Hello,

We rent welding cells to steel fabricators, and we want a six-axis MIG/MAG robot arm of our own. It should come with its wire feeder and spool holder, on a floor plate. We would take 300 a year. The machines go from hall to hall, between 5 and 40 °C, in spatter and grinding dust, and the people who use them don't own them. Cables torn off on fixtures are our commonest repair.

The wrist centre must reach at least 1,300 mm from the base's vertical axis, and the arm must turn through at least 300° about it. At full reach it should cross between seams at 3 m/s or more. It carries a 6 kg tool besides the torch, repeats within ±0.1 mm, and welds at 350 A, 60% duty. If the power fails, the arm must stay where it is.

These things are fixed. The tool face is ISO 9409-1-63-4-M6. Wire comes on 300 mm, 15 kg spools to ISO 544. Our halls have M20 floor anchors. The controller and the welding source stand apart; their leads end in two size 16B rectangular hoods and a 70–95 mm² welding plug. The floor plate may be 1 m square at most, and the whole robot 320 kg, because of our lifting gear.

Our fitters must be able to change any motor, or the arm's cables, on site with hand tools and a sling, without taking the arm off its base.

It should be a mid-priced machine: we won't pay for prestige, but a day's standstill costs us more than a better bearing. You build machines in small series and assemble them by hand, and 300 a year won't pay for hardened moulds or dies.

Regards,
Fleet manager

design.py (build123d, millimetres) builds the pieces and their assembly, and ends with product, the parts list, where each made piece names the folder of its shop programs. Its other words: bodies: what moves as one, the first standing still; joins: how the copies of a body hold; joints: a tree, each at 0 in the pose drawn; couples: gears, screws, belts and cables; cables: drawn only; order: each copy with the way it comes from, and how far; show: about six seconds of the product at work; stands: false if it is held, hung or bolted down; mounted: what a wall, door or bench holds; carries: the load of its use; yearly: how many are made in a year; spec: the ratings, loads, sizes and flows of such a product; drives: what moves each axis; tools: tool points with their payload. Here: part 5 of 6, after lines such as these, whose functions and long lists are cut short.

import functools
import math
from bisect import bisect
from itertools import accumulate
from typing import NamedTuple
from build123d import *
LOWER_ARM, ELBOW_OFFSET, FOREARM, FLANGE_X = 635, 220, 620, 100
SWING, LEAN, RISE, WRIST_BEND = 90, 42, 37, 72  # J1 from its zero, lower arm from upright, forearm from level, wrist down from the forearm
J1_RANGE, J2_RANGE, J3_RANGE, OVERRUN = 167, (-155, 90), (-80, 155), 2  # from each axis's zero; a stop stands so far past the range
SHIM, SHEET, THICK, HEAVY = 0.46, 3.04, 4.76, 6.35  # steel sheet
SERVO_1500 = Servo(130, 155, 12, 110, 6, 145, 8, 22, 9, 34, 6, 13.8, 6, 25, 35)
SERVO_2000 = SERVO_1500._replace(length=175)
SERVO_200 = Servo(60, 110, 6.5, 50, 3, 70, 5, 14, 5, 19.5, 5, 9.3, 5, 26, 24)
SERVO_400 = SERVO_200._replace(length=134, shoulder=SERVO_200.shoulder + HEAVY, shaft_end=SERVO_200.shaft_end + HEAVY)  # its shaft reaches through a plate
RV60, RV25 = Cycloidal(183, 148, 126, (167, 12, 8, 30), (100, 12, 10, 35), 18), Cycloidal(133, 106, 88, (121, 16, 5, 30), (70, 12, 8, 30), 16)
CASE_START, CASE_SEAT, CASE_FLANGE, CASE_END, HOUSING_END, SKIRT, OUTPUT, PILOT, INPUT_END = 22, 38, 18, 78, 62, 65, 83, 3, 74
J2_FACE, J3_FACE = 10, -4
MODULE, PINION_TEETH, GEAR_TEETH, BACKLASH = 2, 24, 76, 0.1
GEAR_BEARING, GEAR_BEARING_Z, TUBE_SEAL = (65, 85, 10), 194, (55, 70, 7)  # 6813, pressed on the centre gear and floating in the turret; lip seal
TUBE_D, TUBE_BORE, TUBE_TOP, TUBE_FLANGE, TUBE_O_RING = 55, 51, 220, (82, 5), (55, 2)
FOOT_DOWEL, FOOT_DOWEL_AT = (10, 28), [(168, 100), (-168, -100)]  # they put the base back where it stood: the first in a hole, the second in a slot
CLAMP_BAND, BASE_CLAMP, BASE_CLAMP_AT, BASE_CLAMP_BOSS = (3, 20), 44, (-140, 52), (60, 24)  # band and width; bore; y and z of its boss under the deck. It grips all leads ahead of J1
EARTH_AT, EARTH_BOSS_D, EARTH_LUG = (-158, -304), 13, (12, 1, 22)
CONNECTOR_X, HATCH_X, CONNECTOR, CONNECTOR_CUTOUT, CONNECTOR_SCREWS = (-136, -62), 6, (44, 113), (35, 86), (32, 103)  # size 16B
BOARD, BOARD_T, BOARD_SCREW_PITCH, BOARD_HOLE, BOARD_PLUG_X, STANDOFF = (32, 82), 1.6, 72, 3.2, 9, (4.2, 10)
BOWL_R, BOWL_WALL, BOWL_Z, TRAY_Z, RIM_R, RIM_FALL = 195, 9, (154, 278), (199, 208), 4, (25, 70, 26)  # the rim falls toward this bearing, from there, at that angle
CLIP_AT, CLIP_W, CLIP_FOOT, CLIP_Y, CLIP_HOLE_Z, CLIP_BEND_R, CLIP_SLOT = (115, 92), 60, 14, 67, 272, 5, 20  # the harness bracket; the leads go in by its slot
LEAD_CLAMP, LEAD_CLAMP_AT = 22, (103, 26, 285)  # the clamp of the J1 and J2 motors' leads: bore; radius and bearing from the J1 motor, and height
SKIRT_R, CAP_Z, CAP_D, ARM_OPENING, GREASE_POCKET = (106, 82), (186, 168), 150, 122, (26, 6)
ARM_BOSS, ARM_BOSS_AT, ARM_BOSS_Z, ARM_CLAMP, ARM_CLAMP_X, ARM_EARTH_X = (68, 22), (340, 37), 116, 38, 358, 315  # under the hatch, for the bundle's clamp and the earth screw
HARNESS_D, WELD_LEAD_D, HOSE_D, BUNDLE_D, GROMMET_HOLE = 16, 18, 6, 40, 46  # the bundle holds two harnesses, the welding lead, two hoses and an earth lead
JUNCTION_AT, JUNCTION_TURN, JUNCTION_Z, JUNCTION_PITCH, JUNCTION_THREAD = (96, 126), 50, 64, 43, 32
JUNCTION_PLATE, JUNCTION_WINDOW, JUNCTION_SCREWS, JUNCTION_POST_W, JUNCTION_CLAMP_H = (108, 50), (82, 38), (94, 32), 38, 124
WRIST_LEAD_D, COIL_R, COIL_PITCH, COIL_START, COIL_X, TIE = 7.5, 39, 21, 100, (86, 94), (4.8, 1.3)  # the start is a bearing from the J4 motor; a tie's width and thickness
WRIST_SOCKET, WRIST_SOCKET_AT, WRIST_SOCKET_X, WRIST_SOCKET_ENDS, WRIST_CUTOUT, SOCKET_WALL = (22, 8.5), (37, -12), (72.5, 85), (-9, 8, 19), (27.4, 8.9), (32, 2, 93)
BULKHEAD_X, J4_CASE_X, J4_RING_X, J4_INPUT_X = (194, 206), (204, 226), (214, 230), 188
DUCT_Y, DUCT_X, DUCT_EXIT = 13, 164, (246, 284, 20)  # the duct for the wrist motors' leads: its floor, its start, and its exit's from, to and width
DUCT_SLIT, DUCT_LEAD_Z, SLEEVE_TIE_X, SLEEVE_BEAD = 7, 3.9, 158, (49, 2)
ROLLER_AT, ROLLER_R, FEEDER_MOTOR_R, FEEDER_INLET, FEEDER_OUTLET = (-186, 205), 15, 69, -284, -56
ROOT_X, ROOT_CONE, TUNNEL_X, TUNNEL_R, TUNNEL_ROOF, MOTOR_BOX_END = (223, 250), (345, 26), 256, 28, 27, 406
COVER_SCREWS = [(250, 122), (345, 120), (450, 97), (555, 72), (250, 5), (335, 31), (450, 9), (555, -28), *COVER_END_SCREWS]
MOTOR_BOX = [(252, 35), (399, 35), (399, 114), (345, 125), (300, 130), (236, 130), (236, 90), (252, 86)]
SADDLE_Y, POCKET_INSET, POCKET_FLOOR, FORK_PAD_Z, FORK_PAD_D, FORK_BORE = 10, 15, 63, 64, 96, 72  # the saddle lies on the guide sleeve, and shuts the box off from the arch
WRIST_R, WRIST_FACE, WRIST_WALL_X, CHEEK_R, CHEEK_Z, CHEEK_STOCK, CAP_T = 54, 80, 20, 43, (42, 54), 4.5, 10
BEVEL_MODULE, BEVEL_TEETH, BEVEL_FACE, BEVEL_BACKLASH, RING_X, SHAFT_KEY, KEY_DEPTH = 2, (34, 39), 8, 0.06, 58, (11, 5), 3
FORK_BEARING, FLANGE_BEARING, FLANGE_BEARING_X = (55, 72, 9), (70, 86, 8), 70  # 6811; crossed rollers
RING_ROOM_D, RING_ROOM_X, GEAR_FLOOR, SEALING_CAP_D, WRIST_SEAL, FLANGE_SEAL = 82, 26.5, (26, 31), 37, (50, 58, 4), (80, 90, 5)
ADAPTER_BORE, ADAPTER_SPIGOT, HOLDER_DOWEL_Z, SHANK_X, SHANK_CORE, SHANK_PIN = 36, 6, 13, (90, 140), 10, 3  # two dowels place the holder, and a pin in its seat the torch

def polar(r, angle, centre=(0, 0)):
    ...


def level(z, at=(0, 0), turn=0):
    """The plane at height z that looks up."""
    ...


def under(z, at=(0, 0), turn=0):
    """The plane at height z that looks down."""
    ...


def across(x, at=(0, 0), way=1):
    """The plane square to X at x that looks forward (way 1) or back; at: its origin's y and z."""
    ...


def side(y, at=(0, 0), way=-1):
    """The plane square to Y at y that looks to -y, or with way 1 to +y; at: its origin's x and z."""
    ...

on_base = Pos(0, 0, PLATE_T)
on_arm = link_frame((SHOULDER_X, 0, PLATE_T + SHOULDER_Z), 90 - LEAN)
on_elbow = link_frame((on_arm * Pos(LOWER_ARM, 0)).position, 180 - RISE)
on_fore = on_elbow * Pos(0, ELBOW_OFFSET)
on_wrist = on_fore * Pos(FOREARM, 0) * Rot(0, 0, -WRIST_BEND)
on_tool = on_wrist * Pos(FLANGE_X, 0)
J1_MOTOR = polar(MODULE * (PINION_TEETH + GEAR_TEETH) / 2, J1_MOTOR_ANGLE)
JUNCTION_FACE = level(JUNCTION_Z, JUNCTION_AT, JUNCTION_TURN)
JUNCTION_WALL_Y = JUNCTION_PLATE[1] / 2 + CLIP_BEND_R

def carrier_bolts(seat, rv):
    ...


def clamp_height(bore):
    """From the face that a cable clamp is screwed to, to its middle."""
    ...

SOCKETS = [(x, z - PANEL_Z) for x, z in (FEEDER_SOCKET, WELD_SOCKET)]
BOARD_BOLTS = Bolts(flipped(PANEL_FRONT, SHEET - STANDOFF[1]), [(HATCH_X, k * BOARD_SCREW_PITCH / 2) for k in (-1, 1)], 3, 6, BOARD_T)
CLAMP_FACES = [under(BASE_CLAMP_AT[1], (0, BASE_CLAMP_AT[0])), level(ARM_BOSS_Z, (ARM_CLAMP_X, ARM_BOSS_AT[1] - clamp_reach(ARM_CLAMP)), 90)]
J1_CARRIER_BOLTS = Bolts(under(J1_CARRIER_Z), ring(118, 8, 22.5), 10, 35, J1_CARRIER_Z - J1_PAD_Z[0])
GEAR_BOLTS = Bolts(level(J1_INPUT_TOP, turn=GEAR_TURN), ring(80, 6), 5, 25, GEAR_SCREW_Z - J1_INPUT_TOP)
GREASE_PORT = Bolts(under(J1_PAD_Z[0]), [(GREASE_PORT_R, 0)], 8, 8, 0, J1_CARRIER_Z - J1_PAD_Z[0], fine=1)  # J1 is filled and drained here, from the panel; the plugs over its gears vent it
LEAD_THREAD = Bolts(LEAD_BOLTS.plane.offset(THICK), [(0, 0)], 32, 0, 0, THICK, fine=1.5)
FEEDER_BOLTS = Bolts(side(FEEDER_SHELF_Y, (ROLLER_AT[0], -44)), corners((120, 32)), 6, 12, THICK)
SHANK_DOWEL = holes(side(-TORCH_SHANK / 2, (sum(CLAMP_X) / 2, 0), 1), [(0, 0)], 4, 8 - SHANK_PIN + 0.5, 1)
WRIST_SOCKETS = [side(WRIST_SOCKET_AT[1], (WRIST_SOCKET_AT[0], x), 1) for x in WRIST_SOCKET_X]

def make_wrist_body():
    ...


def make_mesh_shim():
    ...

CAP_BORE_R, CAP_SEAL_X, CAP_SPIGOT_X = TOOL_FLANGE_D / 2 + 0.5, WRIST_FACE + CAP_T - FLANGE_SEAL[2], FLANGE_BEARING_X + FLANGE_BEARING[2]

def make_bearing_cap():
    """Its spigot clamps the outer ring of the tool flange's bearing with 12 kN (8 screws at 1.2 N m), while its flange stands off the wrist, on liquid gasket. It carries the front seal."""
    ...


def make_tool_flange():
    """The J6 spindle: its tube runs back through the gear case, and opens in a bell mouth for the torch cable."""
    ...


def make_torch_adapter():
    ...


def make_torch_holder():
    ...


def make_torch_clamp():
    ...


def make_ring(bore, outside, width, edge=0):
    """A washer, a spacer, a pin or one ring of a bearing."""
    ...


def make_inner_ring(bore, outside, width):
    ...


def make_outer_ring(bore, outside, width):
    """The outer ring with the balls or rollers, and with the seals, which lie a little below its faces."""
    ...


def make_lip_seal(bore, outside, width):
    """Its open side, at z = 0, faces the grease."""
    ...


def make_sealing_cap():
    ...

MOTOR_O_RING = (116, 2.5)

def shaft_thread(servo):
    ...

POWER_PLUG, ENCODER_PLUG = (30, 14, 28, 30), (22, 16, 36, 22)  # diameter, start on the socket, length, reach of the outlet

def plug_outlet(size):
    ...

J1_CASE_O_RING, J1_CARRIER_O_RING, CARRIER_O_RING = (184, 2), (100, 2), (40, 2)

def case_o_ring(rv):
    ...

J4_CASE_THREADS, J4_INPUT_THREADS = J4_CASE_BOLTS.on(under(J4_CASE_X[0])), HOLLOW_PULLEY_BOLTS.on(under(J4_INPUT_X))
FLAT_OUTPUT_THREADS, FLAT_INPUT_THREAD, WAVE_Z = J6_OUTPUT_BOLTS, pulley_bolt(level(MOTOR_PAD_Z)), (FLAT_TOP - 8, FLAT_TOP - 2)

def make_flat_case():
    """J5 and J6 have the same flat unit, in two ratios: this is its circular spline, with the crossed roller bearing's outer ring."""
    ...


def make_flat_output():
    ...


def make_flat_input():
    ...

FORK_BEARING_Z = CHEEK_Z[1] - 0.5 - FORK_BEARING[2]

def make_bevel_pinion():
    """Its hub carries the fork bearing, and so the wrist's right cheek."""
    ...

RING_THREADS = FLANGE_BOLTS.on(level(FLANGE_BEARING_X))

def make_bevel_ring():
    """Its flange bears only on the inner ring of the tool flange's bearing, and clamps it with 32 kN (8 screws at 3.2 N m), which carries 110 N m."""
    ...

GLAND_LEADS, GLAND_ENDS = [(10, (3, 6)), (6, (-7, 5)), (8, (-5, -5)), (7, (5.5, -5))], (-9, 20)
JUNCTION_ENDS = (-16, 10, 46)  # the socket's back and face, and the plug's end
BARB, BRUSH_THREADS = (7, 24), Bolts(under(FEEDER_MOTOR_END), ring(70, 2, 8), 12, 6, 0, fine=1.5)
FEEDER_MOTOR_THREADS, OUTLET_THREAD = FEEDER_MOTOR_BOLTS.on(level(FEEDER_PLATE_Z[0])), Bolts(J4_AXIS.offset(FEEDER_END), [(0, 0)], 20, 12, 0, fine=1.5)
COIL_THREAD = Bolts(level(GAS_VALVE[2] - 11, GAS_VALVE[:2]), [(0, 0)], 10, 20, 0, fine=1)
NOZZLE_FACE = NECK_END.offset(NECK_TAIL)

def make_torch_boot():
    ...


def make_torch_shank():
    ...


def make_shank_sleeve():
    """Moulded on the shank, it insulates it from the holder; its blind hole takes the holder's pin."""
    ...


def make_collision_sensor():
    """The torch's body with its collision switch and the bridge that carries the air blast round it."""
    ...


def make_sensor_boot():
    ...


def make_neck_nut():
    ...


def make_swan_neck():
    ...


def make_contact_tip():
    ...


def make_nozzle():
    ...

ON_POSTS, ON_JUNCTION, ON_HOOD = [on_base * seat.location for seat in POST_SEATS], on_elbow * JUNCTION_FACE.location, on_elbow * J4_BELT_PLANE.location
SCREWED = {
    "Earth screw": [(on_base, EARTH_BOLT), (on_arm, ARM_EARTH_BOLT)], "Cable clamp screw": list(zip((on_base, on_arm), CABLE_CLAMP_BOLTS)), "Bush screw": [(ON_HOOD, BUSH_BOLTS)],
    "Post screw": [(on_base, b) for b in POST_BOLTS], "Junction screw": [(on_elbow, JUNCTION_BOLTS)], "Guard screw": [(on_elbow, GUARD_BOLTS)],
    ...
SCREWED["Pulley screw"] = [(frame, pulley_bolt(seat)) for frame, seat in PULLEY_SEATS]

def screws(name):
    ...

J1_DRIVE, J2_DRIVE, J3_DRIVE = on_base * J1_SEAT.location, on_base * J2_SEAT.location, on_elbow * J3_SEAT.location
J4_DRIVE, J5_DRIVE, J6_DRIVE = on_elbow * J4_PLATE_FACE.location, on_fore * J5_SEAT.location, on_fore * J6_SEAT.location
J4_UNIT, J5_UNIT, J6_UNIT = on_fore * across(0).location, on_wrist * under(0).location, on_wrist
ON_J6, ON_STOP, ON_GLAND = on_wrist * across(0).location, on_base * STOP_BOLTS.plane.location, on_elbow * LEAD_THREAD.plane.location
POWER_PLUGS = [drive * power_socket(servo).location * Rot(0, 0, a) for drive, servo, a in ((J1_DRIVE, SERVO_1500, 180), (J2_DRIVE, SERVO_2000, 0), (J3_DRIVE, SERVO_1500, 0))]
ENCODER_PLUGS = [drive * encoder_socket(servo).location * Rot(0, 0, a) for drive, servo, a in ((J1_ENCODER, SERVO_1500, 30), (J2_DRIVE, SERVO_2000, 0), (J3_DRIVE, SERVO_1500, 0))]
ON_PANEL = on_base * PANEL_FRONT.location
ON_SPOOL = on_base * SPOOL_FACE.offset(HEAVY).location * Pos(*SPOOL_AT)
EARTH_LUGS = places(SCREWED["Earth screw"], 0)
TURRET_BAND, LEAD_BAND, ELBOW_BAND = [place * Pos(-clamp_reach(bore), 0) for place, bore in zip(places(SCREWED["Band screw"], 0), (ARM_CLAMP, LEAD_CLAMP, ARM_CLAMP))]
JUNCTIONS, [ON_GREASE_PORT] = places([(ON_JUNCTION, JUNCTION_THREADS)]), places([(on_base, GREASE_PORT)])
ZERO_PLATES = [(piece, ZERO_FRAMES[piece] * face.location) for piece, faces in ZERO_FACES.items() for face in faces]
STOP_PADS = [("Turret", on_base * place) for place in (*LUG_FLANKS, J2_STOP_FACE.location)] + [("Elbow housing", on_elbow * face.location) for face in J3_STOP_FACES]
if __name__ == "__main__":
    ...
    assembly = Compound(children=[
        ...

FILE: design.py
        on_fore * under(0, (FOREARM, 0)).location * make_flat_case(),  # J5 circular spline-1
        J5_UNIT * make_flat_output(),  # J5 flexspline-1
        J5_UNIT * make_flat_input(),  # J5 wave generator-1
        *screws("J5 case screw"),  # J5 case screw
        *screws("J5 output screw"),  # J5 output screw
        on_wrist * make_wrist_body(),  # Wrist body-1
        on_fore * Pos(FOREARM, 0) * make_flat_case(),  # J6 circular spline-1
        J6_UNIT * make_flat_output(),  # J6 flexspline-1
        J6_UNIT * make_flat_input(),  # J6 wave generator-1
        *screws("J6 case screw"),  # J6 case screw
        *screws("J6 output screw"),  # J6 output screw
        J6_UNIT * Pos(0, 0, CHEEK_Z[1] - SHIM) * make_mesh_shim(),  # Mesh shim-1
        J6_UNIT * make_bevel_pinion(),  # Bevel pinion-1
        J6_UNIT * Pos(0, 0, FORK_BEARING_Z) * make_inner_ring(*FORK_BEARING),  # Fork bearing inner-1
        J6_UNIT * Pos(0, 0, FORK_BEARING_Z) * make_outer_ring(*FORK_BEARING),  # Fork bearing outer-1
        on_wrist * Pos(0, 0, GEAR_FLOOR[0]) * make_sealing_cap(),  # Sealing cap-1
        on_wrist * across(RING_ROOM_X, way=-1).location * make_lip_seal(*WRIST_SEAL),  # Wrist seal-1
        ON_J6 * make_bevel_ring(),  # Bevel ring-1
        ON_J6 * Pos(0, 0, FLANGE_BEARING_X) * make_inner_ring(*FLANGE_BEARING),  # Flange bearing inner-1
        ON_J6 * Pos(0, 0, FLANGE_BEARING_X) * make_outer_ring(*FLANGE_BEARING),  # Flange bearing outer-1
        ON_J6 * make_bearing_cap(),  # Bearing cap-1
        ON_J6 * Pos(0, 0, CAP_SEAL_X) * make_lip_seal(*FLANGE_SEAL),  # Flange seal-1
        *screws("Bearing cap screw"),  # Bearing cap screw
        on_tool * across(0).location * make_tool_flange(),  # Tool flange-1
        *screws("Flange screw"),  # Flange screw
        on_tool * across(0).location * make_torch_adapter(),  # Torch adapter-1
        *screws("Adapter screw"),  # Adapter screw
        on_tool * make_torch_holder(),  # Torch holder-1
        *screws("Holder screw"),  # Holder screw
        on_tool * make_torch_clamp(),  # Torch clamp-1
        *screws("Clamp screw"),  # Clamp screw
        on_tool * make_torch_boot(),  # Torch boot-1
        on_tool * make_torch_shank(),  # Torch shank-1
        on_tool * make_shank_sleeve(),  # Shank sleeve-1
        on_tool * SHANK_DOWEL.plane.offset(SHANK_PIN - 8).location * make_ring(0, 4, 8, 0.4),  # Torch pin-1
        on_tool * make_collision_sensor(),  # Collision sensor-1
        on_tool * make_sensor_boot(),  # Sensor boot-1
        on_tool * make_neck_nut(),  # Neck nut-1
        on_tool * make_swan_neck(),  # Swan neck-1
        on_tool * NOZZLE_FACE.location * make_contact_tip(),  # Contact tip-1
        on_tool * NOZZLE_FACE.location * make_nozzle(),  # Nozzle-1
    ])


# ---------------------------------------------------------------- the product
def every(*names):
    """The copies of these sets of screws."""
    return [f"{name}-{k + 1}" for name in names for k in range(sum(len(b.spots) for _, b in SCREWED[name]))]


def some(name, first, last):
    return [f"{name}-{k}" for k in range(first, last + 1)]


def one(*names, copy=1):
    return [f"{name}-{copy}" for name in names]


def point(frame, *at):
    return tuple((frame * Pos(*at)).position)


def way(frame, *direction):
    return tuple((frame * Pos(*direction)).position - frame.position)


ORANGE, BLACK, STEEL, DARK_STEEL, SILVER = "#ee5f1a paint", "black paint", "steel", "blackened steel", "aluminium"


def made(material, finish, *names, threads=()):
    listed = {"threads": [t for b in threads for t in b.threads()]} if threads else {}
    return {name: {"folder": name.lower().replace(" ", "_"), "material": material, "finish": finish, **listed} for name in names}


def bought(name, parts):
    """The parts of one bought unit: piece, then finish, material, grams, and its threads if it has any."""
    return {piece: {"bought": name, "finish": finish, "material": material, "grams": grams, **({"threads": threads[0]} if threads else {})} for piece, (finish, material, grams, *threads) in parts.items()}


def male(d, pitch, z0, z1):
    return [{"male": True, "d": d, "pitch": pitch, "from": [0, 0, z0], "to": [0, 0, z1]}]

def servo_unit(watts, servo, torque, rpm, grams):
    parts = {f"Stator {watts} W": (BLACK, "aluminium", 0.62 * grams), f"Rotor {watts} W": (STEEL, "steel", 0.2 * grams, shaft_thread(servo).threads()),
             f"Brake {watts} W": (BLACK, "steel", 0.13 * grams), f"Encoder {watts} W": ("#24282a plastic", "PBT-GF30", 0.03 * grams)}
    if servo.frame > 100:
        parts |= {f"Power plug {watts} W": (BLACK, "aluminium", 90), f"Encoder plug {watts} W": (SILVER, "aluminium", 50)}
    sealed = ", with oil seal" * (servo.frame > 100)  # the shafts of J1 to J3 stand in their reducers' grease
    return bought(f"AC servo motor {servo.frame} frame {watts} W {torque} N m, {rpm} rpm at most, shaft {servo.shaft} x {round(servo.shaft_end, 1)} to order{sealed}, 24 V brake, thermal protector, 17-bit absolute encoder", parts)


def motor(watts, copy=1):
    """The parts of a motor that stand still."""
    return one(*[f"{part} {watts} W" for part in ("Stator", "Brake", "Encoder", "Power plug", "Encoder plug")[:5 if watts > 1000 else 3]], copy=copy)


def bearing(name, piece, grams):
    return bought(name, {f"{piece} inner": (STEEL, "bearing steel 100Cr6", 0.4 * grams), f"{piece} outer": (STEEL, "bearing steel 100Cr6", 0.6 * grams)})


def o_ring(bore, cord):
    return {"bought": f"ORING {bore}x{cord}", "material": "rubber NBR"}


def pulley(copy):
    return one("Pulley", "Pulley washer", "Pulley screw", copy=copy)


def stop_pads(on):
    return [f"Stop pad-{k + 1}" for k, (piece, _) in enumerate(STOP_PADS) if piece == on]


def zero_plates(*pieces):
    return [f"Zero plate-{k + 1}" for k, (piece, _) in enumerate(ZERO_PLATES) if piece in pieces]


def seal(piece, size, grams):
    return bought("radial shaft seal {} x {} x {}".format(*size), {piece: ("black rubber", "rubber NBR", grams)})


TORCH = one("Torch boot", "Torch shank", "Shank sleeve", "Collision sensor", "Sensor boot", "Neck nut", "Swan neck", "Contact tip", "Nozzle")
FEEDER = one("Feeder frame", "Feeder foot", "Feeder motor", "Torch socket", "Gas valve coil", "Inlet sleeve") + some("Brush cap", 1, 2)
PIECES = {
    **made("mild steel S235", ORANGE, "Floor plate", "Arm cap", "Arm hatch", "J4 motor plate", "Belt cover", "Junction plate"), **made("cast iron", ORANGE, "Base"), **made("ductile iron", ORANGE, "Turret"),
    **made("aluminium A356", ORANGE, "Lower arm", "Elbow housing", "Forearm", "Right cover", "Left cover", "Wrist body", "Elbow hood"),
    **made("mild steel S235", "#7f8446 zinc steel", "Connector panel", "Battery hatch"), **made("FR4", "green", "Battery board"), **made("steel C45", ORANGE, "Stop block"),
    **made("mild steel S235", BLACK, "Harness bracket", "Clamp post", "Feeder bracket", "Lead cover"), **made("structural steel S355", BLACK, "Spool arm"), **made("structural steel S355", ORANGE, "Bumper"),
    **made("mild steel S235", "zinc steel", "Motor plate"), **made("steel DC01", STEEL, "Mesh shim"), **made("stainless steel 304", STEEL, "Zero plate"), **made("rubber NBR", "black rubber", "Stop pad"),
    **made("steel C45", DARK_STEEL, "Cable tube", "Tool flange"), **made("case-hardening steel 16MnCr5", STEEL, "Centre gear", "Pinion"), **made("aluminium 6061-T6", "black aluminium", "Bearing cap"),
    **made("aluminium 6061-T6", SILVER, "Pulley", "Hollow pulley", "Torch adapter", "Torch holder", "Torch clamp"), **made("acetal (POM)", "black plastic", "Tube collar"),
    **made("PA12", "black plastic", "Guide sleeve", "Hood bush", "Belt guard"), **made("PC", "#66736c clear", "Spool cover"),
    **{name: {"bought": f"ISO4762 M{sets[0][1].d}x{sets[0][1].length}", "finish": DARK_STEEL} for name, sets in SCREWED.items()},
    "Foot washer": {"bought": "ISO7089 M16"}, "Spool cover washer": {"bought": "ISO7089 M5"}, "Motor plate washer": {"bought": "ISO7089 M5"},
    "J2 hub washer": {"bought": "ISO7089 M10"}, "J3 hub washer": {"bought": "ISO7089 M8"},  # hardened, 300 HV
    "Spindle washer": {"bought": "ISO7089 M12"}, "Nut": {"bought": "ISO4032 M12"}, "Standoff": {"bought": "STANDOFF M3x10"}, "Tube O-ring": o_ring(*TUBE_O_RING),
    "Dowel": {"bought": "ISO2338 6x12"}, "Small dowel": {"bought": "ISO2338 4x8"}, "Torch pin": {"bought": "ISO2338 4x8"}, "Foot dowel": {"bought": "ISO2338 {}x{}".format(*FOOT_DOWEL)},
    "Grease plug": {"bought": "ISO4026 M8x8"}, "Deck plug": {"bought": "ISO4026 M8x8"},
    "J1 carrier O-ring": o_ring(*J1_CARRIER_O_RING), "J1 case O-ring": o_ring(*J1_CASE_O_RING), "Motor O-ring": o_ring(*MOTOR_O_RING), "Carrier O-ring": o_ring(*CARRIER_O_RING),
    "J2 case O-ring": o_ring(*case_o_ring(RV60)[1:]), "J3 case O-ring": o_ring(*case_o_ring(RV25)[1:]),
    **bearing("ball bearing 6813 2RS 65 x 85 x 10", "Gear bearing", 125), **bearing("ball bearing 6811 2RS 55 x 72 x 9", "Fork bearing", 83), **bearing("crossed roller bearing 70 x 86 x 8", "Flange bearing", 100),
    **seal("Tube seal", TUBE_SEAL, 16), **seal("Wrist seal", WRIST_SEAL, 5), **seal("Flange seal", FLANGE_SEAL, 10), **bought("sealing cap 37 x 5", {"Sealing cap": ("black rubber", "rubber NBR", 7)}),
    **bought("slit rubber grommet 40 x 46 x 3", {"Grommet": ("black rubber", "rubber EPDM", 6)}), **bought("slit rubber grommet 40 x 46 x 5", {"Bracket grommet": ("black rubber", "rubber EPDM", 8)}),
    **bought("rubber-lined cable clamp DIN 3016 44 x 20", {"Cable clamp": ("zinc steel", "steel", 42)}), **bought("rubber-lined cable clamp DIN 3016 38 x 20", {name: ("zinc steel", "steel", 37) for name in ("Arm clamp", "Bundle clamp")}),
    **bought("rubber-lined cable clamp DIN 3016 22 x 20", {"Lead clamp": ("black rubber", "steel", 24)}),
    **bought("cable tie 4.8 x 120", {"Coil tie": ("black plastic", "PA6", 0.6)}), **bought("cable tie 4.8 x 200", {"Sleeve tie": ("black plastic", "PA6", 1.2)}),
    **bought("ring terminal M6, 6 mm2", {"Earth lug": ("chrome", "copper", 2)}),
    **bought("shaft end washer 6.4 x 30 x 4", {"Pinion washer": ("zinc steel", "steel", 21)}), **bought("large washer 5.3 x 40 x 1.5", {"Pulley washer": ("zinc steel", "steel", 14)}),
    **servo_unit(1500, SERVO_1500, 7.2, 3000, 7000), **servo_unit(2000, SERVO_2000, 9.5, 3000, 8300), **servo_unit(400, SERVO_400, 1.27, 6000, 1700), **servo_unit(200, SERVO_200, 0.64, 6000, 1300),
    **bought("hollow cycloidal reducer size 50C, 32.54:1, 490 N m", {"J1 reducer case": (DARK_STEEL, "steel", 5600), "J1 reducer carrier": (STEEL, "steel", 8200, J1_CARRIER_BOLTS.threads()),
                                                                  "J1 reducer input": (STEEL, "steel", 800, GEAR_BOLTS.threads())}),
    **{piece: entry for joint, rv, name, grams in (("J2", RV60, "size 60N, 102.17:1, 600 N m", 8900), ("J3", RV25, "size 25N, 81:1, 245 N m", 3800)) for piece, entry in bought(f"cycloidal reducer {name}", {
        f"{joint} reducer case": (DARK_STEEL, "steel", 0.4 * grams), f"{joint} reducer carrier": (STEEL, "steel", 0.6 * grams, carrier_bolts(level(0), rv).threads()), f"{joint} input gear": (STEEL, "steel", 280)}).items()},
    **bought("hollow strain wave reducer, 50 bore, 50:1, 76 N m, sealed, with crossed roller bearing", {"J4 circular spline": (STEEL, "steel", 850, J4_CASE_THREADS.threads()), "J4 flexspline": (DARK_STEEL, "steel", 800),
                                                                                           "J4 wave generator": (STEEL, "steel", 450, J4_INPUT_THREADS.threads())}),
    **{piece: entry for joint, name in (("J5", "100:1, 28 N m"), ("J6", "30:1, 19 N m")) for piece, entry in bought(f"flat strain wave reducer size 20, {name}, sealed, with crossed roller bearing", {
        f"{joint} circular spline": (DARK_STEEL, "steel", 270), f"{joint} flexspline": (STEEL, "steel", 360, FLAT_OUTPUT_THREADS.threads()), f"{joint} wave generator": (STEEL, "steel", 130, FLAT_INPUT_THREAD.threads())}).items()},
    **bought("bevel gear module 2, 34 teeth, hardened, lapped with its mate, hub finished to order", {"Bevel pinion": (STEEL, "steel", 280)}),
    **bought("bevel gear module 2, 39 teeth, hardened, lapped with its mate, hub finished to order", {"Bevel ring": (STEEL, "steel", 460, RING_THREADS.threads())}),
    **bought("toothed belt HTD 410-5M-9", {"J4 belt": ("black rubber", "rubber CR", 14)}), **bought("toothed belt HTD 655-5M-9", {"J5 belt": ("black rubber", "rubber CR", 22)}),
    **bought("toothed belt HTD 800-5M-9", {"J6 belt": ("black rubber", "rubber CR", 27)}),
    **bought("heavy-duty connector 16B, 40 poles, 500 V 16 A, with hood and M32 gland", {"Connector housing": ("#9aa3a3 paint", "aluminium", 230), "Connector hood": ("#9aa3a3 paint", "aluminium", 300), "Connector gland": ("chrome", "brass", 80)}),
    **bought("round flange socket, 10 poles, 10 A, with cap", {"Feeder socket": ("black plastic", "aluminium", 45)}),
    **bought("welding cable connector 70-95, 500 A", {"Welding socket": ("#e0b020 plastic", "brass", 110), "Welding plug": ("#e0b020 plastic", "brass", 130), "Welding plug boot": ("black rubber", "rubber", 10)}),
    **bought("bulkhead hose fitting M12 x 1", {"Hose fitting": ("brass", "brass", 22, male(12, 1, 0, -7))}),
    **bought("self-closing flanged bulkhead coupling M12 x 1", {"Flanged fitting": ("chrome", "brass", 65, male(12, 1, 0, -7))}),
    **bought("long hose nipple M8 x 1, taper thread", {"Grease hose nipple": ("brass", "brass", 11, male(GREASE_PORT.d, GREASE_PORT.fine, 0, -GREASE_PORT.length))}),
    **bought("split cable gland M32 x 1.5, with an insert for four leads", {"Lead gland": ("black plastic", "PA6", 30, male(LEAD_THREAD.d, 1.5, 0, GLAND_ENDS[0]))}),
    **{piece: entry for name, rating in (("Harness", "28 poles, 500 V"), ("Signal", "55 poles, 5 A")) for piece, entry in bought(f"keyed round connector M27, {rating}, with M32 x 1.5 bulkhead socket", {
        f"{name} junction": ("black plastic", "brass", 90, male(JUNCTION_THREAD, 1.5, 0, JUNCTION_ENDS[0])), f"{name} plug": ("black plastic", "brass", 90)}).items()},
    **bought("keyed, latching wire-to-wire connector, 3 mm pitch, 14 poles, 600 V 5 A, with snap-in panel socket", {"Wrist lead socket": ("black plastic", "PA6 V0", 4), "Wrist lead plug": ("black plastic", "PA6 V0", 3)}),
    **bought("robot wire feeder on an insulated foot, 24 V 80 W gear motor with encoder, 24 V gas valve", {
        "Feeder frame": (SILVER, "aluminium", 1300, OUTLET_THREAD.threads()), "Feeder foot": ("black plastic", "PA6-GF30", 200, FEEDER_BOLTS.threads()),
        "Feeder motor": (SILVER, "steel", 1700, BRUSH_THREADS.threads() + FEEDER_MOTOR_THREADS.threads()),
        "Brush cap": ("black plastic", "PA6", 4, male(12, 1.5, 0, -BRUSH_THREADS.length)), "Feed roller": (STEEL, "steel", 110), "Torch socket": ("brass", "brass", 420, OUTLET_THREAD.studs() + COIL_THREAD.studs()),
        "Gas valve coil": ("#30363a plastic", "copper", 90, COIL_THREAD.threads()), "Inlet sleeve": ("black plastic", "TPU", 150)}),
    **bought("spool adapter for 300 mm spools, with friction brake", {"Spool spindle": (DARK_STEEL, "steel", 330, male(12, 1.75, -6, -22)), "Spool hub": ("black plastic", "PA6", 300), "Spool nut": ("black plastic", "PA6", 80)}),
    **bought("insulated wire conduit end M12 with strain relief", {"Conduit fitting": ("#d8d8d2 plastic", "PA6-GF30", 14, male(12, 1.75, -2, -22)), "Wire guide": ("chrome", "brass", 26), "Conduit sleeve": ("black plastic", "TPU", 190)}),
    **bought("press-on wire inlet funnel for 6 mm tube, hardened and polished", {"Wire funnel": ("chrome", "steel", 9)}),
    **bought("air-cooled robot MIG torch 350 A with insulated shank and collision switch", {"Torch boot": ("black plastic", "PA6", 90), "Torch shank": ("brass", "brass", 170), "Shank sleeve": ("black plastic", "PA6-GF30", 14),
             "Collision sensor": (SILVER, "aluminium", 240), "Sensor boot": ("black plastic", "PA6", 12), "Neck nut": ("brass", "brass", 120), "Swan neck": ("black plastic", "copper", 140), "Contact tip": ("brass", "copper", 70), "Nozzle": ("chrome", "copper", 65)}),
}

BODIES = {
    "base": one("Floor plate", "Base", "J1 reducer carrier"),
    "turret": one("Turret", "J1 reducer case", "J1 case O-ring", "Gear bearing outer", "Tube seal", "Harness bracket", "Bracket grommet", "Spool arm", "Spool cover", "Spindle washer", "Spool spindle", "Conduit fitting", "Wire guide",
                  "Wire funnel", "Conduit sleeve", "J2 reducer case", "J2 case O-ring", "Bundle clamp", "Lead clamp") + some("Clamp post", 1, 2) + some("Band screw", 1, 2)
              + stop_pads("Turret") + zero_plates("Turret") + motor(1500) + motor(2000) + some("Motor O-ring", 1, 2) + some("Spool cover washer", 1, 2) + some("Nut", 1, 2) + some("Grease plug", 1, 3)
              + every("J1 case screw", "J1 motor screw", "Bracket screw", "Post screw", "Spool arm screw", "Spool cover screw", "J2 motor screw", "J2 case screw"),
    "centre gear": one("Centre gear", "J1 reducer input", "Gear bearing inner") + every("Centre gear screw"),
    "J1 rotor": one("Rotor 1500 W", "Pinion", "Pinion washer", "Pinion screw"),
    "J2 rotor": one("Rotor 2000 W", "J2 input gear", "Input gear screw"),
    "spool hub": one("Spool hub", "Spool nut"),
    "lower arm": one("Lower arm", "J2 reducer carrier", "J3 reducer carrier", "Arm hatch", "Arm clamp") + one("Cable clamp screw", "Earth lug", "Earth screw", copy=2) + some("Arm cap", 1, 4) + some("Carrier O-ring", 1, 2)
                 + some("Grommet", 1, 2) + some("Dowel", 2, 3) + some("Grease plug", 4, 5) + some("J2 hub washer", 1, 12) + some("J3 hub washer", 1, 12) + zero_plates("Lower arm") + every("J2 hub screw", "J3 hub screw", "Cap screw"),
    "elbow": one("Elbow housing", "J3 reducer case", "J3 case O-ring", "Lead cover", "Lead gland", "Elbow hood", "Hood bush", "Feeder bracket", "J4 motor plate", "Belt cover", "J4 belt", "J4 circular spline")
             + one("Junction plate", "Harness junction", "Harness plug", "Signal junction", "Signal plug", "Belt guard", "Coil tie") + ["Bundle clamp-2", "Band screw-3"] + every("Junction screw", "Guard screw")
             + ["Motor O-ring-3", "Grease plug-6"] + motor(1500, 2) + motor(400) + FEEDER + some("Wrist lead socket", 1, 2) + some("Wrist lead plug", 1, 2) + some("Motor plate washer", 9, 12) + some("Motor plate screw", 9, 12)
             + stop_pads("Elbow housing") + zero_plates("Elbow housing") + every("J3 case screw", "J3 motor screw", "Lead cover screw", "Hood screw", "Bush screw", "Feeder bracket screw", "Feeder screw", "Feeder motor screw", "J4 motor screw", "Belt cover screw", "J4 case screw"),
    "J3 rotor": ["Rotor 1500 W-2", "J3 input gear-1", "Input gear screw-2"],
    "feed roller": one("Feed roller"),
    "J4 rotor": one("Rotor 400 W") + pulley(1),
    "J4 input": one("J4 wave generator", "Hollow pulley") + every("Hollow pulley screw"),
    "forearm": one("Forearm", "J4 flexspline", "Small dowel", "Guide sleeve", "Sleeve tie", "Right cover", "Left cover", "J5 belt", "J6 belt", "J5 circular spline", "J6 circular spline") + some("Motor plate", 1, 2) + motor(200) + motor(200, 2)
               + some("Motor plate washer", 1, 8) + some("Motor plate screw", 1, 8) + zero_plates("Forearm") + every("J4 ring screw", "Cover screw", "Wrist motor screw", "J5 case screw", "J6 case screw"),
    "J5 rotor": one("Rotor 200 W") + pulley(2),
    "J6 rotor": one("Rotor 200 W", copy=2) + pulley(3),
    "J5 input": one("J5 wave generator") + pulley(4),
    "J6 input": one("J6 wave generator") + pulley(5),
    "wrist": one("Wrist body", "J5 flexspline", "Fork bearing outer", "Sealing cap", "Wrist seal", "Flange bearing outer", "Bearing cap", "Flange seal") + some("Grease plug", 7, 8) + zero_plates("Wrist body", "Bearing cap")
             + every("J5 output screw", "Bearing cap screw"),
    "J6 pinion": one("J6 flexspline", "Mesh shim", "Bevel pinion", "Fork bearing inner") + every("J6 output screw"),
    "flange": one("Tool flange", "Bevel ring", "Flange bearing inner", "Torch adapter", "Torch holder", "Torch clamp", "Torch pin") + ["Dowel-4"] + some("Small dowel", 2, 3) + TORCH
              + every("Flange screw", "Adapter screw", "Holder screw", "Clamp screw"),
}

UP, DOWN, LEFT, RIGHT = (0, 0, 1), (0, 0, -1), (0, -1, 0), (0, 1, 0)
AHEAD, BEHIND, BELOW = (way(on_fore, *d) for d in ((1, 0, 0), (-1, 0, 0), (0, -1, 0)))
OUTWARD, INWARD, TOOL_UP, TOOL_DOWN = (way(on_wrist, *d) for d in ((1, 0, 0), (-1, 0, 0), (0, 1, 0), (0, -1, 0)))


def hinge(name, on, moves, frame, axis, limits=None, posed=0):
    return {"name": name, "type": "hinge", "on": on, "moves": moves, "at": tuple(frame.position), "axis": axis, **({"range": [v - posed for v in limits]} if limits else {})}


# Each axis has its whole range; the controller bars those poses of J2 and J3 in which the arm would meet the floor or the turret.
JOINTS = [
    hinge("J1", "base", "turret", on_base * Pos(0, 0, BOWL_Z[0]), UP, (-J1_RANGE, J1_RANGE), SWING),
    hinge("J2", "turret", "lower arm", on_arm * Pos(0, 0, J2_FACE + CASE_SEAT), RIGHT, J2_RANGE, LEAN),
    hinge("J3", "lower arm", "elbow", on_elbow * Pos(0, 0, J3_FACE + CASE_SEAT), RIGHT, J3_RANGE, RISE - LEAN),
    hinge("J4", "elbow", "forearm", on_fore * Pos(ROOT_X[0], 0), AHEAD, (-190, 190)),
    hinge("J5", "forearm", "wrist", on_wrist, RIGHT, (-130, 105), -WRIST_BEND),
    hinge("J6", "wrist", "flange", on_wrist * Pos(WRIST_FACE, 0), OUTWARD, (-200, 200)),
    hinge("centre gear", "turret", "centre gear", on_base * Pos(0, 0, GEAR_BEARING_Z), UP), hinge("J1 rotor", "turret", "J1 rotor", J1_DRIVE, UP),
    hinge("J2 rotor", "turret", "J2 rotor", J2_DRIVE, RIGHT), hinge("J3 rotor", "elbow", "J3 rotor", J3_DRIVE, RIGHT),
    hinge("J4 input", "elbow", "J4 input", on_fore * Pos(J4_CASE_X[0], 0), AHEAD), hinge("J4 rotor", "elbow", "J4 rotor", J4_DRIVE, AHEAD),
    hinge("J5 input", "forearm", "J5 input", on_wrist * Pos(0, 0, -FORK_PAD_Z), RIGHT), hinge("J5 rotor", "forearm", "J5 rotor", J5_DRIVE, RIGHT),
    hinge("J6 input", "forearm", "J6 input", on_wrist * Pos(0, 0, FORK_PAD_Z), RIGHT), hinge("J6 pinion", "wrist", "J6 pinion", on_wrist * Pos(0, 0, FORK_BEARING_Z), RIGHT),
    hinge("J6 rotor", "forearm", "J6 rotor", J6_DRIVE, RIGHT), hinge("wire feed", "elbow", "feed roller", on_elbow * Pos(*ROLLER_AT, -30), LEFT),
    {**hinge("spool", "turret", "spool hub", ON_SPOOL * Pos(0, 0, 50), LEFT), "holds_by": ["Spool hub-1", "Spool spindle-1"]},
]


def reducer(follows, drive, ratio, *between):
    return {"follows": follows, "drive": drive, "ratio": ratio, "between": one(*between), "unit": True}


COUPLES = [
    reducer("centre gear", "J1", -32.54, "J1 reducer input", "J1 reducer carrier"),
    {"follows": "J1 rotor", "drive": "centre gear", "ratio": -GEAR_TEETH / PINION_TEETH, "between": one("Pinion", "Centre gear")},
    reducer("J2 rotor", "J2", 102.17, "J2 input gear", "J2 reducer carrier"), reducer("J3 rotor", "J3", -81, "J3 input gear", "J3 reducer carrier"),
    reducer("J4 input", "J4", -50, "J4 wave generator", "J4 flexspline"), {"follows": "J4 rotor", "drive": "J4 input", "between": ["Pulley-1", "Hollow pulley-1"], "belt": "J4 belt-1"},
    reducer("J5 input", "J5", -100, "J5 wave generator", "J5 flexspline"), {"follows": "J5 rotor", "drive": "J5 input", "between": ["Pulley-2", "Pulley-4"], "belt": "J5 belt-1"},
    {"follows": "J6 pinion", "drive": "J6", "ratio": -BEVEL_TEETH[1] / BEVEL_TEETH[0], "between": one("Bevel pinion", "Bevel ring")},
    reducer("J6 input", "J6 pinion", -30, "J6 wave generator", "J6 flexspline"), {"follows": "J6 rotor", "drive": "J6 input", "between": ["Pulley-3", "Pulley-5"], "belt": "J6 belt-1"},
]


def drive(joint, watts, copy, rated, peak, speed):
    return {"joint": joint, "by": one(f"Stator {watts} W", f"Rotor {watts} W", copy=copy), "rated": rated, "peak": peak, "speed": speed, "brake": True}


# J1 and J3 have a padded stop past each end of the range, and J2 past its rear end.
DRIVES = [drive("J1", 1500, 1, 490, 1225, 169), drive("J2", 2000, 1, 600, 1500, 169), drive("J3", 1500, 2, 245, 612, 169), drive("J4", 400, 1, 76, 216, 301), drive("J5", 200, 1, 28, 57, 220),
          {**drive("J6", 200, 2, 13, 40, 743), "with": "J5"}, {"joint": "wire feed", "by": one("Feeder motor", "Feed roller"), "rated": 2.5, "peak": 5, "speed": 1400}]


def put(copies, direction=None, travel=40, **more):
    return {"put": copies, **({"from": direction, "travel": travel} if direction else {}), **more}


def built(name, steps, direction, travel):
    """A group that is built aside and then put in."""
    return [{"group": name, "steps": steps}, put([f"@{name}"], direction, travel)]


def pulley_steps(copy, direction):
    return [put([name], direction) for name in pulley(copy)]


def coaxial_drive(joint, watts, copy, k):
    """The steps that give a housing its reducer, from the right, and its motor, from the left."""
    return [*built(f"{joint} reducer", [put(one(f"{joint} reducer case", f"{joint} reducer carrier", f"{joint} input gear")), put(one(f"{joint} case O-ring"), LEFT)], RIGHT, 120),
            put(every(f"{joint} case screw"), RIGHT),
            *built(f"{joint} motor", [put(motor(watts, copy) + one(f"Rotor {watts} W", copy=copy)), put([f"Motor O-ring-{k + 1}"], RIGHT)], LEFT, 260),
            put(every(f"{joint} motor screw"), LEFT, 200), put([f"Input gear screw-{k}"], RIGHT, 70), put([f"Carrier O-ring-{k}", f"Dowel-{k + 1}"], RIGHT)]


def wrist_motor(copy, inside, outside):
    return [*built(f"wrist motor {copy}", [put(motor(200, copy) + one("Rotor 200 W", copy=copy)), put([f"Motor plate-{copy}"], outside), put(some("Wrist motor screw", 4 * copy - 3, 4 * copy), inside, 130),
                                          *pulley_steps(copy + 1, outside)], outside, 160), *[put(some(name, 4 * copy - 3, 4 * copy), outside) for name in ("Motor plate washer", "Motor plate screw")]]


def band_steps(clamp, screw, place):
    return [put([copy], way(place, *UP)) for copy in (clamp, f"Band screw-{screw}")]


def post_steps(copy, clamp, place):
    """A clamp is closed on its post, and the post is then screwed down."""
    return [*built(f"clamp post {copy}", [put([f"Clamp post-{copy}"]), *band_steps(clamp, copy, place)], UP, 180), put(some("Post screw", 2 * copy - 1, 2 * copy), UP, 100)]


def stuck_on(name, seats):
    """The steps for copies that are glued on, each along its own normal."""
    return [put([f"{name}-{k + 1}"], way(seat, *UP), 4) for k, seat in enumerate(seats)]


def pad_steps(on):
    return [step for step in stuck_on("Stop pad", [place for _, place in STOP_PADS]) if step["put"][0] in stop_pads(on)]


# Joint faces that have no O-ring (panel, hatches, caps and covers) are sealed with liquid gasket.
WAIST = [
    put(one("Turret")), put(one("Tube seal"), UP), *pad_steps("Turret"),
    *built("J1 reducer", [put(one("J1 reducer case", "J1 reducer carrier", "J1 reducer input")), put(one("Centre gear"), UP), put(every("Centre gear screw"), UP),
                          put(one("Gear bearing inner", "Gear bearing outer"), UP), put(one("J1 case O-ring"), UP), put(one("J1 carrier O-ring", "Dowel"), DOWN)], DOWN, 100),
    put(every("J1 case screw"), DOWN, 60), *built("base", [put(one("Base")), put(some("Deck plug", 1, 4), UP), put(one("Stop block"), UP), put(every("Stop screw"), UP)], DOWN, 100), put(every("J1 carrier screw"), DOWN, 120),
    *built("tube", [put(one("Cable tube")), put(one("Tube O-ring"), UP, 140)], DOWN, 240), put(every("Tube screw"), DOWN, 110), put(one("Grease hose nipple"), DOWN, 110), put(one("Tube collar"), UP),
    put(one("Cable clamp"), DOWN, 60), put(one("Cable clamp screw"), DOWN, 70), put(one("Earth lug"), LEFT, 60), put(one("Earth screw"), LEFT, 60)]
PANEL_STEPS = [
    put(one("Connector panel")), *[put(one("Connector housing", "Connector hood", "Connector gland", copy=k), LEFT) for k in (1, 2)], put(every("Connector screw"), LEFT, 180),
    put(one("Feeder socket"), LEFT), put(one("Welding socket"), LEFT), put(every("Socket screw"), LEFT, 60), put(one("Welding plug", "Welding plug boot"), LEFT), put(some("Hose fitting", 1, 2) + one("Flanged fitting"), LEFT)]
SPINDLE = [put(one("Tool flange")), put(one("Flange bearing inner", "Flange bearing outer"), INWARD, 70), put(["Dowel-4"], OUTWARD), put(one("Bevel ring"), INWARD, 60), put(every("Flange screw"), OUTWARD)]
# The wrist body is warmed to 70 C, so that the spindle's bearing slides to its shoulder.
WRIST = [
    put(one("Wrist body")), put(one("Wrist seal"), OUTWARD, 70), *built("spindle", SPINDLE, OUTWARD, 70), *built("bearing cap", [put(one("Bearing cap")), put(one("Flange seal"), OUTWARD)], OUTWARD, 40),
    put(every("Bearing cap screw"), OUTWARD), put(["Grease plug-7"], TOOL_UP), put(["Grease plug-8"], TOOL_DOWN)]
J6_CARTRIDGE = [
    put(one("Bevel pinion")), put(one("Fork bearing inner", "Fork bearing outer"), RIGHT), put(one("Mesh shim"), RIGHT),
    put(one("J6 circular spline", "J6 flexspline", "J6 wave generator"), RIGHT), put(every("J6 output screw"), LEFT)]
# The J5 reducer's output screws are driven through the right prong and the gear case, whose floor the sealing cap then shuts.
# Each wrist belt is hung on its motor's pulley and slid onto the reducer's pulley, whose washer follows it.
FOREARM_STEPS = [
    put(one("Forearm")), *built("wrist", WRIST, AHEAD, 220), put(one("J5 circular spline", "J5 flexspline", "J5 wave generator"), LEFT, 60), put(every("J5 case screw"), LEFT, 50),
    put(every("J5 output screw"), RIGHT, 150), put(one("Sealing cap"), RIGHT, 70), *built("J6 cartridge", J6_CARTRIDGE, RIGHT, 70), put(every("J6 case screw"), RIGHT, 50),
    *pulley_steps(4, LEFT)[:1], *pulley_steps(5, RIGHT)[:1], *wrist_motor(1, RIGHT, LEFT), *wrist_motor(2, LEFT, RIGHT), put(one("J5 belt"), in_place="wound"), put(one("J6 belt"), in_place="wound"),
    *pulley_steps(4, LEFT)[1:], *pulley_steps(5, RIGHT)[1:],
    put(one("Guide sleeve"), BEHIND, 80), *built("J4 reducer", [put(one("J4 circular spline", "J4 flexspline", "J4 wave generator")), put(one("Small dowel"), AHEAD)], BEHIND, 160), put(every("J4 ring screw"), BEHIND)]
# The J4 belt goes in by the barrel's tail, over the sleeve and the unplugged wrist leads, and is laid on through the window with the motor slid in; the pulley's washer follows it.
UPPER_ARM = [
    put(one("Elbow housing")), *pad_steps("Elbow housing"), *built("forearm", FOREARM_STEPS, AHEAD, 150), put(every("J4 case screw"), BEHIND, 160), put(one("Hollow pulley"), BEHIND, 150), put(every("Hollow pulley screw"), BEHIND, 150),
    *built("J4 motor", [put(motor(400) + one("Rotor 400 W")), put(one("J4 motor plate"), AHEAD), put(every("J4 motor screw"), BEHIND, 160), put(one("Pulley"), AHEAD)], BEHIND, 160),
    *[put(some(name, 9, 12), BEHIND, 160) for name in ("Motor plate washer", "Motor plate screw")], put(one("J4 belt"), in_place="wound"), *pulley_steps(1, AHEAD)[1:],
    put(one("Belt cover"), way(J4_DRIVE, 1, 0, 0), 90), put(every("Belt cover screw"), AHEAD), put(one("Belt guard"), BEHIND, 150), put(every("Guard screw"), BEHIND, 150), put(one("Sleeve tie"), in_place="tied"),
    put(one("Right cover"), RIGHT), put(some("Cover screw", 1, len(COVER_SCREWS)), RIGHT), put(one("Left cover"), LEFT), put(every("Cover screw")[len(COVER_SCREWS):], LEFT),
    *built("hood", [put(one("Elbow hood")), put(one("Hood bush"), AHEAD, 90), put(every("Bush screw"), AHEAD),
                    *[put(some(name, 1, 2), way(ON_HOOD, 0, 1, 0), 90) for name in ("Wrist lead socket", "Wrist lead plug")], put(one("Coil tie"), in_place="tied")], BEHIND, 50),
    put(every("Hood screw"), BEHIND, 30), put(["Grease plug-6"], BELOW),
    *built("junction", [put(one("Junction plate")), put(one("Harness junction"), RIGHT), put(one("Signal junction"), RIGHT)], RIGHT, 40), put(every("Junction screw"), RIGHT, 140),
    put(one("Harness plug", "Signal plug"), RIGHT), *band_steps("Bundle clamp-2", 3, ELBOW_BAND),
    *built("lead cover", [put(one("Lead cover")), put(one("Lead gland"), LEFT)], LEFT, 60), put(every("Lead cover screw"), LEFT), *coaxial_drive("J3", 1500, 2, 2)]
ORDER = [
    put(one("Floor plate")), put(some("Foot dowel", 1, 2), UP), *built("waist", WAIST, UP, 60), put(some("Foot washer", 1, 4), UP, 20), put(every("Foot bolt"), UP, 60),
    *built("panel", PANEL_STEPS, LEFT, 60), put(every("Panel screw"), LEFT),
    *built("battery", [put(one("Battery hatch")), put(some("Standoff", 1, 2), LEFT), put(one("Battery board"), RIGHT), put(every("Board screw"), RIGHT)], LEFT, 200), put(every("Hatch screw"), LEFT),
    put(one("Bumper"), LEFT), put(every("Bumper screw"), UP),
    put(some("Grease plug", 1, 2), UP), put(["Grease plug-3"], LEFT, 60),
    *built("J1 motor", [put(motor(1500) + one("Rotor 1500 W")), put(one("Motor O-ring"), DOWN), *[put([name], DOWN) for name in one("Pinion", "Pinion washer", "Pinion screw")]], UP, 400),
    put(every("J1 motor screw"), UP, 200), put(one("Harness bracket"), UP, 100), put(every("Bracket screw"), UP, 100), put(one("Bracket grommet"), RIGHT, 15),
    *post_steps(1, "Bundle clamp-1", TURRET_BAND), *post_steps(2, "Lead clamp-1", LEAD_BAND),
    *coaxial_drive("J2", 2000, 1, 1), put(one("Lower arm"), RIGHT, 60), put(some("J2 hub washer", 1, 12), RIGHT, 100), put(every("J2 hub screw"), RIGHT, 100),
    *built("upper arm", UPPER_ARM, LEFT, 60), put(some("J3 hub washer", 1, 12), RIGHT, 100), put(every("J3 hub screw"), RIGHT, 100), put(some("Grease plug", 4, 5), RIGHT, 100),
    put(["Arm clamp-1", "Earth lug-2"], RIGHT, 80), put(one("Cable clamp screw", "Earth screw", copy=2), RIGHT, 80),
    put(["Arm cap-1", "Arm cap-3", "Arm hatch-1"], RIGHT), put(["Arm cap-2", "Arm cap-4"], RIGHT), put(every("Cap screw"), RIGHT), put(some("Grommet", 1, 2), RIGHT, 15),
    put(one("Feeder bracket"), LEFT, 200), put(every("Feeder bracket screw"), LEFT, 100),
    *built("feeder", [put(FEEDER + one("Feed roller")), put(every("Feeder motor screw"), RIGHT, 70)], LEFT, 250), put(every("Feeder screw"), BELOW, 30),
    put(one("Torch adapter"), OUTWARD), put(every("Adapter screw"), OUTWARD), put(some("Small dowel", 2, 3), TOOL_DOWN), put(one("Torch holder"), TOOL_DOWN), put(every("Holder screw"), TOOL_DOWN),
    put(one("Torch pin"), TOOL_UP), put(TORCH, TOOL_UP, 60), put(one("Torch clamp"), TOOL_UP), put(every("Clamp screw"), TOOL_UP),
    put(one("Spool arm"), LEFT), put(every("Spool arm screw"), LEFT), put(one("Conduit fitting", "Wire guide", "Conduit sleeve"), UP, 130), put(["Nut-2"], DOWN, 120), put(one("Wire funnel"), DOWN),
    put(one("Spool cover"), LEFT, 150), put(some("Spool cover washer", 1, 2), LEFT), put(every("Spool cover screw"), LEFT),
    put(one("Spindle washer"), LEFT), put(one("Spool spindle", "Spool hub", "Spool nut"), LEFT, 160), put(["Nut-1"], RIGHT, 25), *stuck_on("Zero plate", [place for _, place in ZERO_PLATES]),
]


def route(body, frame, *stations):
    """Stations of a cable on one link: each a point and the way the cable runs there."""
    return [[body, point(frame, *at), way(frame, *Vector(*to).normalized())] for at, to in stations]


def leaves(body, place):
    return route(body, place, ((0, 0, 0), UP))


def enters(body, place):
    return route(body, place, ((0, 0, 0), DOWN))


def cable(d, *parts, finish="black rubber"):
    return {"d": d, "finish": finish, "through": [station for part in parts for station in part]}


def behind_panel(at, depth):
    return leaves("base", ON_PANEL * under(-depth, at).location)


def up_the_tube(x, y):
    """Through the base's clamp and through J1, where the leads twist side by side."""
    z, r = BASE_CLAMP_AT[1] - CLAMP_BAND[0] - BASE_CLAMP / 2 - y, BUNDLE_BEND_R + y / 2
    return route("base", on_base, ((x, BASE_CLAMP_AT[0] - 15, z), RIGHT), ((x, y - r, z), RIGHT), ((x, y, z + r), UP)) + route("turret", on_base, ((x, y, TUBE_TOP), UP))


def in_the_bundle(u, v, to=None):
    """A strand from the base's clamp toward the elbow, u across the bundle and v square to that; to: the station before which it leaves the bundle."""
    stations = up_the_tube(u, v)
    for body, frame, at, heading, crosswise in BUNDLE[:to]:
        plane = Plane(at, crosswise, heading)
        stations += route(body, frame, (plane.from_local_coords((u, v)), heading))
    return stations


def through_gland(k, source):
    """A lead from one of the elbow's sockets out through its place in the gland."""
    return FROM_JUNCTION[source] + route("elbow", ON_GLAND, *[((*GLAND_LEADS[k][1], z), UP) for z in GLAND_ENDS])


def through_band(body, place, bore, u, v, heading=1):
    """Straight through a cable clamp, u toward its screw and v away from its face."""
    return route(body, place, *[((u, k * heading * CLAMP_BAND[1] / 2, clamp_height(bore) + v), (0, heading, 0)) for k in (-1, 1)])


def to_wrist_socket(source, k):
    """A tail from the power or the signal socket to a wrist lead's socket; its bow in the neck lets the hood be drawn back."""
    return (leaves("elbow", JUNCTIONS[source] * under(JUNCTION_ENDS[0], polar(10, 45 * k - 60)).location) + route("elbow", ON_HOOD, *[(Vector(at) + Vector(0, 4, 9) * k, to) for at, to in TAIL_BOWS[source]])
            + enters("elbow", ON_HOOD * WRIST_SOCKETS[k].location * under(WRIST_SOCKET_ENDS[0], ((5, -5)[source], 0)).location))

def round_the_sleeve(k):
    """A wrist motor's lead from its plug: the tie on the bush, a coil of one and two-thirds turns that J4 winds and unwinds between the radii 30 and 57, the tie on the sleeve, and its place in the duct."""
    climb, y, z = COIL_PITCH / (2 * math.pi * COIL_R), DUCT_Y + WRIST_LEAD_D / 2, (DUCT_LEAD_Z, -DUCT_LEAD_Z)[k]
    coil = [((*polar(COIL_R, COIL_START + a), COIL_X[k] + COIL_PITCH * min(a, 525) / 360), (*polar(1, COIL_START + a + 90), climb * (0 < a < 525))) for a in range(0, 601, 75)]
    return (leaves("elbow", ON_HOOD * WRIST_SOCKETS[k].offset(WRIST_SOCKET_ENDS[2]).location) + route("elbow", ON_HOOD, *coil)
            + route("forearm", on_fore, COIL_ENDS[k], ((SLEEVE_TIE_X + TIE[0], y, z), X), ((DUCT_EXIT[0] - 6, y, z), X), ((DUCT_EXIT[1] + 2, MOTOR_BOX[0][1] + 4, z), X)))


def into_lug(body, place):
    return enters(body, place * side(EARTH_LUG[2], (0, 2.5), 1).location)


def round_j1_motor(r, *stations):
    """Stations on a helix about the J1 motor: bearing, height and climb."""
    return route("turret", on_base, *[((*polar(r, a, J1_MOTOR), z), (*polar(1, a - 90), climb)) for a, z, climb in stations])


def sleeve_tip(place, stations):
    x, z, r, a = stations[-1]
    return place * Pos(x, 0, z) * Rot(0, a, 0)


def motor_lead(drive_place, x, y):
    """A side of the socket on a wrist motor's end."""
    return drive_place * Plane((x, y, -SERVO_200.length - 4), z_dir=(x, y, 0)).location


BUNDLE_BEND_R, X, BACK = 56, (1, 0, 0), (-1, 0, 0)
TAIL_BOWS = [[((-17, -111, 99), (0.65, 0, 1)), ((4, -78, 122), (0.25, 1, -0.55)), ((27, -48, 84), (1, 0.85, -0.75))], [((-16, -88, 123), (0.55, -0.25, 1)), ((2, -52, 136), (0, 0.45, -1)), ((20, -44, 83), (1, 0.75, -0.8))]]
COIL_ENDS = [((127, 25, -15), (0.65, 0.05, 1)), ((141, 21, -14), (0.75, -0.2, 1))]
POWER, SIGNALS, WELD_LEAD, GAS_HOSE, AIR_HOSE, EARTH_LEAD = (8.6, 5), (0.9, -9.8), (-8.6, 4.6), (4.7, 15.6), (-1.5, 14.6), (-6.5, 16)  # their places in the bundle
LOOP_END, LOOP_Z, LOOP_TWIST = JUNCTION_FACE.from_local_coords((0, JUNCTION_WALL_Y - clamp_height(ARM_CLAMP), JUNCTION_CLAMP_H)), CAP_Z[1] + 14, 28
ALONG_LOOP = Vector(LOOP_END.X, LOOP_END.Y).normalized()
ACROSS_LOOP = ALONG_LOOP.cross(Vector(UP))
BUNDLE = [  # body, frame, place, heading, and the way across the bundle
    ("turret", on_base, (56, 0, 280), X, DOWN), ("turret", on_base, (CLIP_AT[0], CLIP_Y - 3, CLIP_HOLE_Z), RIGHT, DOWN), ("turret", on_base, (CLIP_AT[0], 165, 272), RIGHT, DOWN),
    ("turret", on_base, (45, 240, 272), (-1, 0.1, 0), DOWN), ("turret", on_base, (-152, 272, 383), (-0.8, 0, 0.6), (-0.42, 0.7, -0.56)),
    *[("lower arm", on_arm, at, heading, LEFT) for at, heading in (((0, 0, CAP_Z[0] + 14), DOWN), ((60, 0, 141), X), (point(CLAMP_FACES[1].location, 0, 0, CLAMP_BAND[0] + ARM_CLAMP / 2), X),
                                                                   ((LOWER_ARM - 62, 0, 120), X), ((LOWER_ARM, 0, LOOP_Z), UP))],
    ("elbow", on_elbow, (LOOP_END.X / 2 - 8, LOOP_END.Y / 2 + 4, LOOP_Z + 86), ALONG_LOOP, ACROSS_LOOP),
    *[("elbow", on_elbow, LOOP_END + Vector(0, 0, k * CLAMP_BAND[1] / 2), DOWN, (*polar(1, JUNCTION_TURN - 90 - LOOP_TWIST), 0)) for k in (1, -1)]]
POWER_IN, ENCODER_IN = [p * plug_outlet(POWER_PLUG).location for p in POWER_PLUGS], [p * plug_outlet(ENCODER_PLUG).location for p in ENCODER_PLUGS]
TO_JUNCTION = [enters("elbow", place * Pos(0, 0, JUNCTION_ENDS[2])) for place in JUNCTIONS]
FROM_JUNCTION = [leaves("elbow", place * under(JUNCTION_ENDS[0]).location) for place in JUNCTIONS]

# Electrics. The cabinet holds the mains transformer, the fuses, the rails, the drivers, the contactors and the stop circuit.
#   Stop circuit, two channels: the stop button, the fence's gate or the torch's collision switch opens the drive contactors, so that all six brakes fall in, and a safety relay's contacts in the welding source's enable line
#     and in the feeder's 24 V, so that arc, wire and gas stop too. For teaching inside, a held enabling switch stands in for the gate, at 250 mm/s at most
#   310 V DC bus, 20 A, to six servo drivers -> connector X1 (40 poles, 16 A a pole) -> motor phases:
#     J1 7.5 A (peak 22 for 3 s) and J2 10 A (peak 30): their own 11 mm leads, 4 x 2.5 mm2 and a brake pair, two poles a phase
#     J3 7.5 A (peak 22): 4 x 1.5 mm2; J4 2.8 A (peak 8.5), J5 and J6 1.6 A (peak 5): 4 x 0.5 mm2 each; these and their brake pairs are the 16 mm power harness, 24 cores -> power socket on the elbow, 28 poles
#   24 V, 5 A, brake relays -> X1 -> brakes of J1 to J3 (0.9 A each) and J4 to J6 (0.3 A each), 2 x 0.25 mm2 in each motor lead
#   Earth: X1's earth contact, which also bonds the panel -> the base's earth screw; by a 4 mm2 lead in the bundle -> the lower arm's earth screw; by the power harness's earth core -> its socket -> the junction plate -> its bare seat on the elbow;
#     by a core in each motor lead -> the motors, which bond turret, elbow and forearm
#   5 V, 1.5 A, from the drivers' encoder inputs -> connector X2 -> six encoders (0.15 A each), three screened pairs of 0.14 mm2 each; the battery board's fused 3.6 V (0.5 mA) joins them at X2
#     J1 and J2: their own 6 mm leads; J3 to J6: the 16 mm signal harness, which also takes up the feeder's lead -> signal socket on the elbow
#     Of its 55 poles 43 are taken: four encoders 24, their screens 4, feeder motor 4 (two a lead), feeder encoder 4 and its screen, gas valve 2, collision switch 4
#   Behind those sockets: power (10 mm) and encoder (6 mm) through the gland to J3; power (7 mm) through the gland and encoder (5.5 mm) through the hood to J4;
#     for J5 and for J6 a power tail (5 mm, 6 cores) and an encoder tail (4.5 mm, 6 cores and screen) -> 13 of the 14 poles of a socket on the hood's bush -> its plug -> one 7.5 mm lead to the motor
#   24 V, 8 A, from the welding source's feeder driver -> feeder socket -> signal harness -> gland -> feeder motor (3.5 A), its encoder and the gas valve (0.3 A)
#   24 V stop input -> X2 -> signal harness -> gland -> feeder -> torch cable -> the torch's collision switch
#   Welding source, 350 A at 60% -> welding socket -> 95 mm2 lead (470 A at 60% in free air, 350 A in the bundle) -> torch socket -> torch cable; the current returns from the work by the source's own lead.
#     The feeder's foot, the sleeve on the torch's shank and the conduit's fitting insulate this circuit from the robot
#   Gas: first hose fitting -> hose -> gas valve -> torch cable. Blast air: second fitting -> hose -> torch socket -> torch cable.
#   Grease: flanged fitting -> hose -> gallery under the J1 reducer -> cycloid stage -> gears -> the plugs in the turret's tray
CABLES = [
    cable(HARNESS_D, behind_panel((CONNECTOR_X[0], -28), 22), route("base", on_base, ((-8, -215, 33), (0.6, 1, -0.1))), in_the_bundle(*POWER), TO_JUNCTION[0]),
    cable(HARNESS_D, behind_panel((CONNECTOR_X[1], -20), 22), route("base", on_base, ((-14, -215, 54), (0.4, 1, -0.3))), in_the_bundle(*SIGNALS), TO_JUNCTION[1]),
    cable(8, behind_panel(SOCKETS[0], 20), route("base", on_base, ((20, -286, 70), (-1, 0, -0.4))), enters("base", ON_PANEL * under(-22, (CONNECTOR_X[1] + 10, -36)).location)),  # it joins the signal harness behind X2
    cable(4, behind_panel((CONNECTOR_X[0] - 11, 40), 22), into_lug("base", EARTH_LUGS[0]), finish="#9bbf30 plastic"),
    cable(4, behind_panel((CONNECTOR_X[0] - 11, -40), 22), route("base", on_base, ((-70, -240, 12), (0.8, 0.8, 0))), in_the_bundle(*EARTH_LEAD, 7), into_lug("lower arm", EARTH_LUGS[1]), finish="#9bbf30 plastic"),
    cable(3, leaves("base", on_base * BOARD_BOLTS.plane.offset(BOARD_T + 6).location * Pos(HATCH_X + BOARD_PLUG_X, 0)), route("base", on_base, ((12, -265, 96), (0, 1, 0.1)), ((-24, -225, 99), BACK), ((-60, -265, 108), LEFT)),
          enters("base", ON_PANEL * under(-22, (CONNECTOR_X[1], 32)).location)),  # slack enough to draw the battery out with its hatch
    # J1 and J2: power with brake, and encoder
    cable(11, behind_panel((CONNECTOR_X[0], 0), 22), route("base", on_base, ((-70, -236, 56), (0.7, 0.75, -0.3))), up_the_tube(-12.7, -9.5),
          route("turret", on_base, ((13, -11, 285), (1, -0.2, 0.65))), through_band("turret", LEAD_BAND, LEAD_CLAMP, -5.5, 0), enters("turret", POWER_IN[0])),
    cable(6, behind_panel((CONNECTOR_X[1], 0), 22), route("base", on_base, ((-28, -210, 62), (0.4, 0.9, -0.3))), up_the_tube(-7.2, -17.3), route("turret", on_base, ((14, -18, 275), (1, 0, 0.6)), ((52, -23, 284), (1, -0.5, 0.05))),
          through_band("turret", LEAD_BAND, LEAD_CLAMP, 0, -7), route("turret", on_base, ((85, -77, 304), (-0.1, -0.1, 1)), ((66, -56, 327), (-0.55, 1, -0.05))), enters("turret", ENCODER_IN[0])),
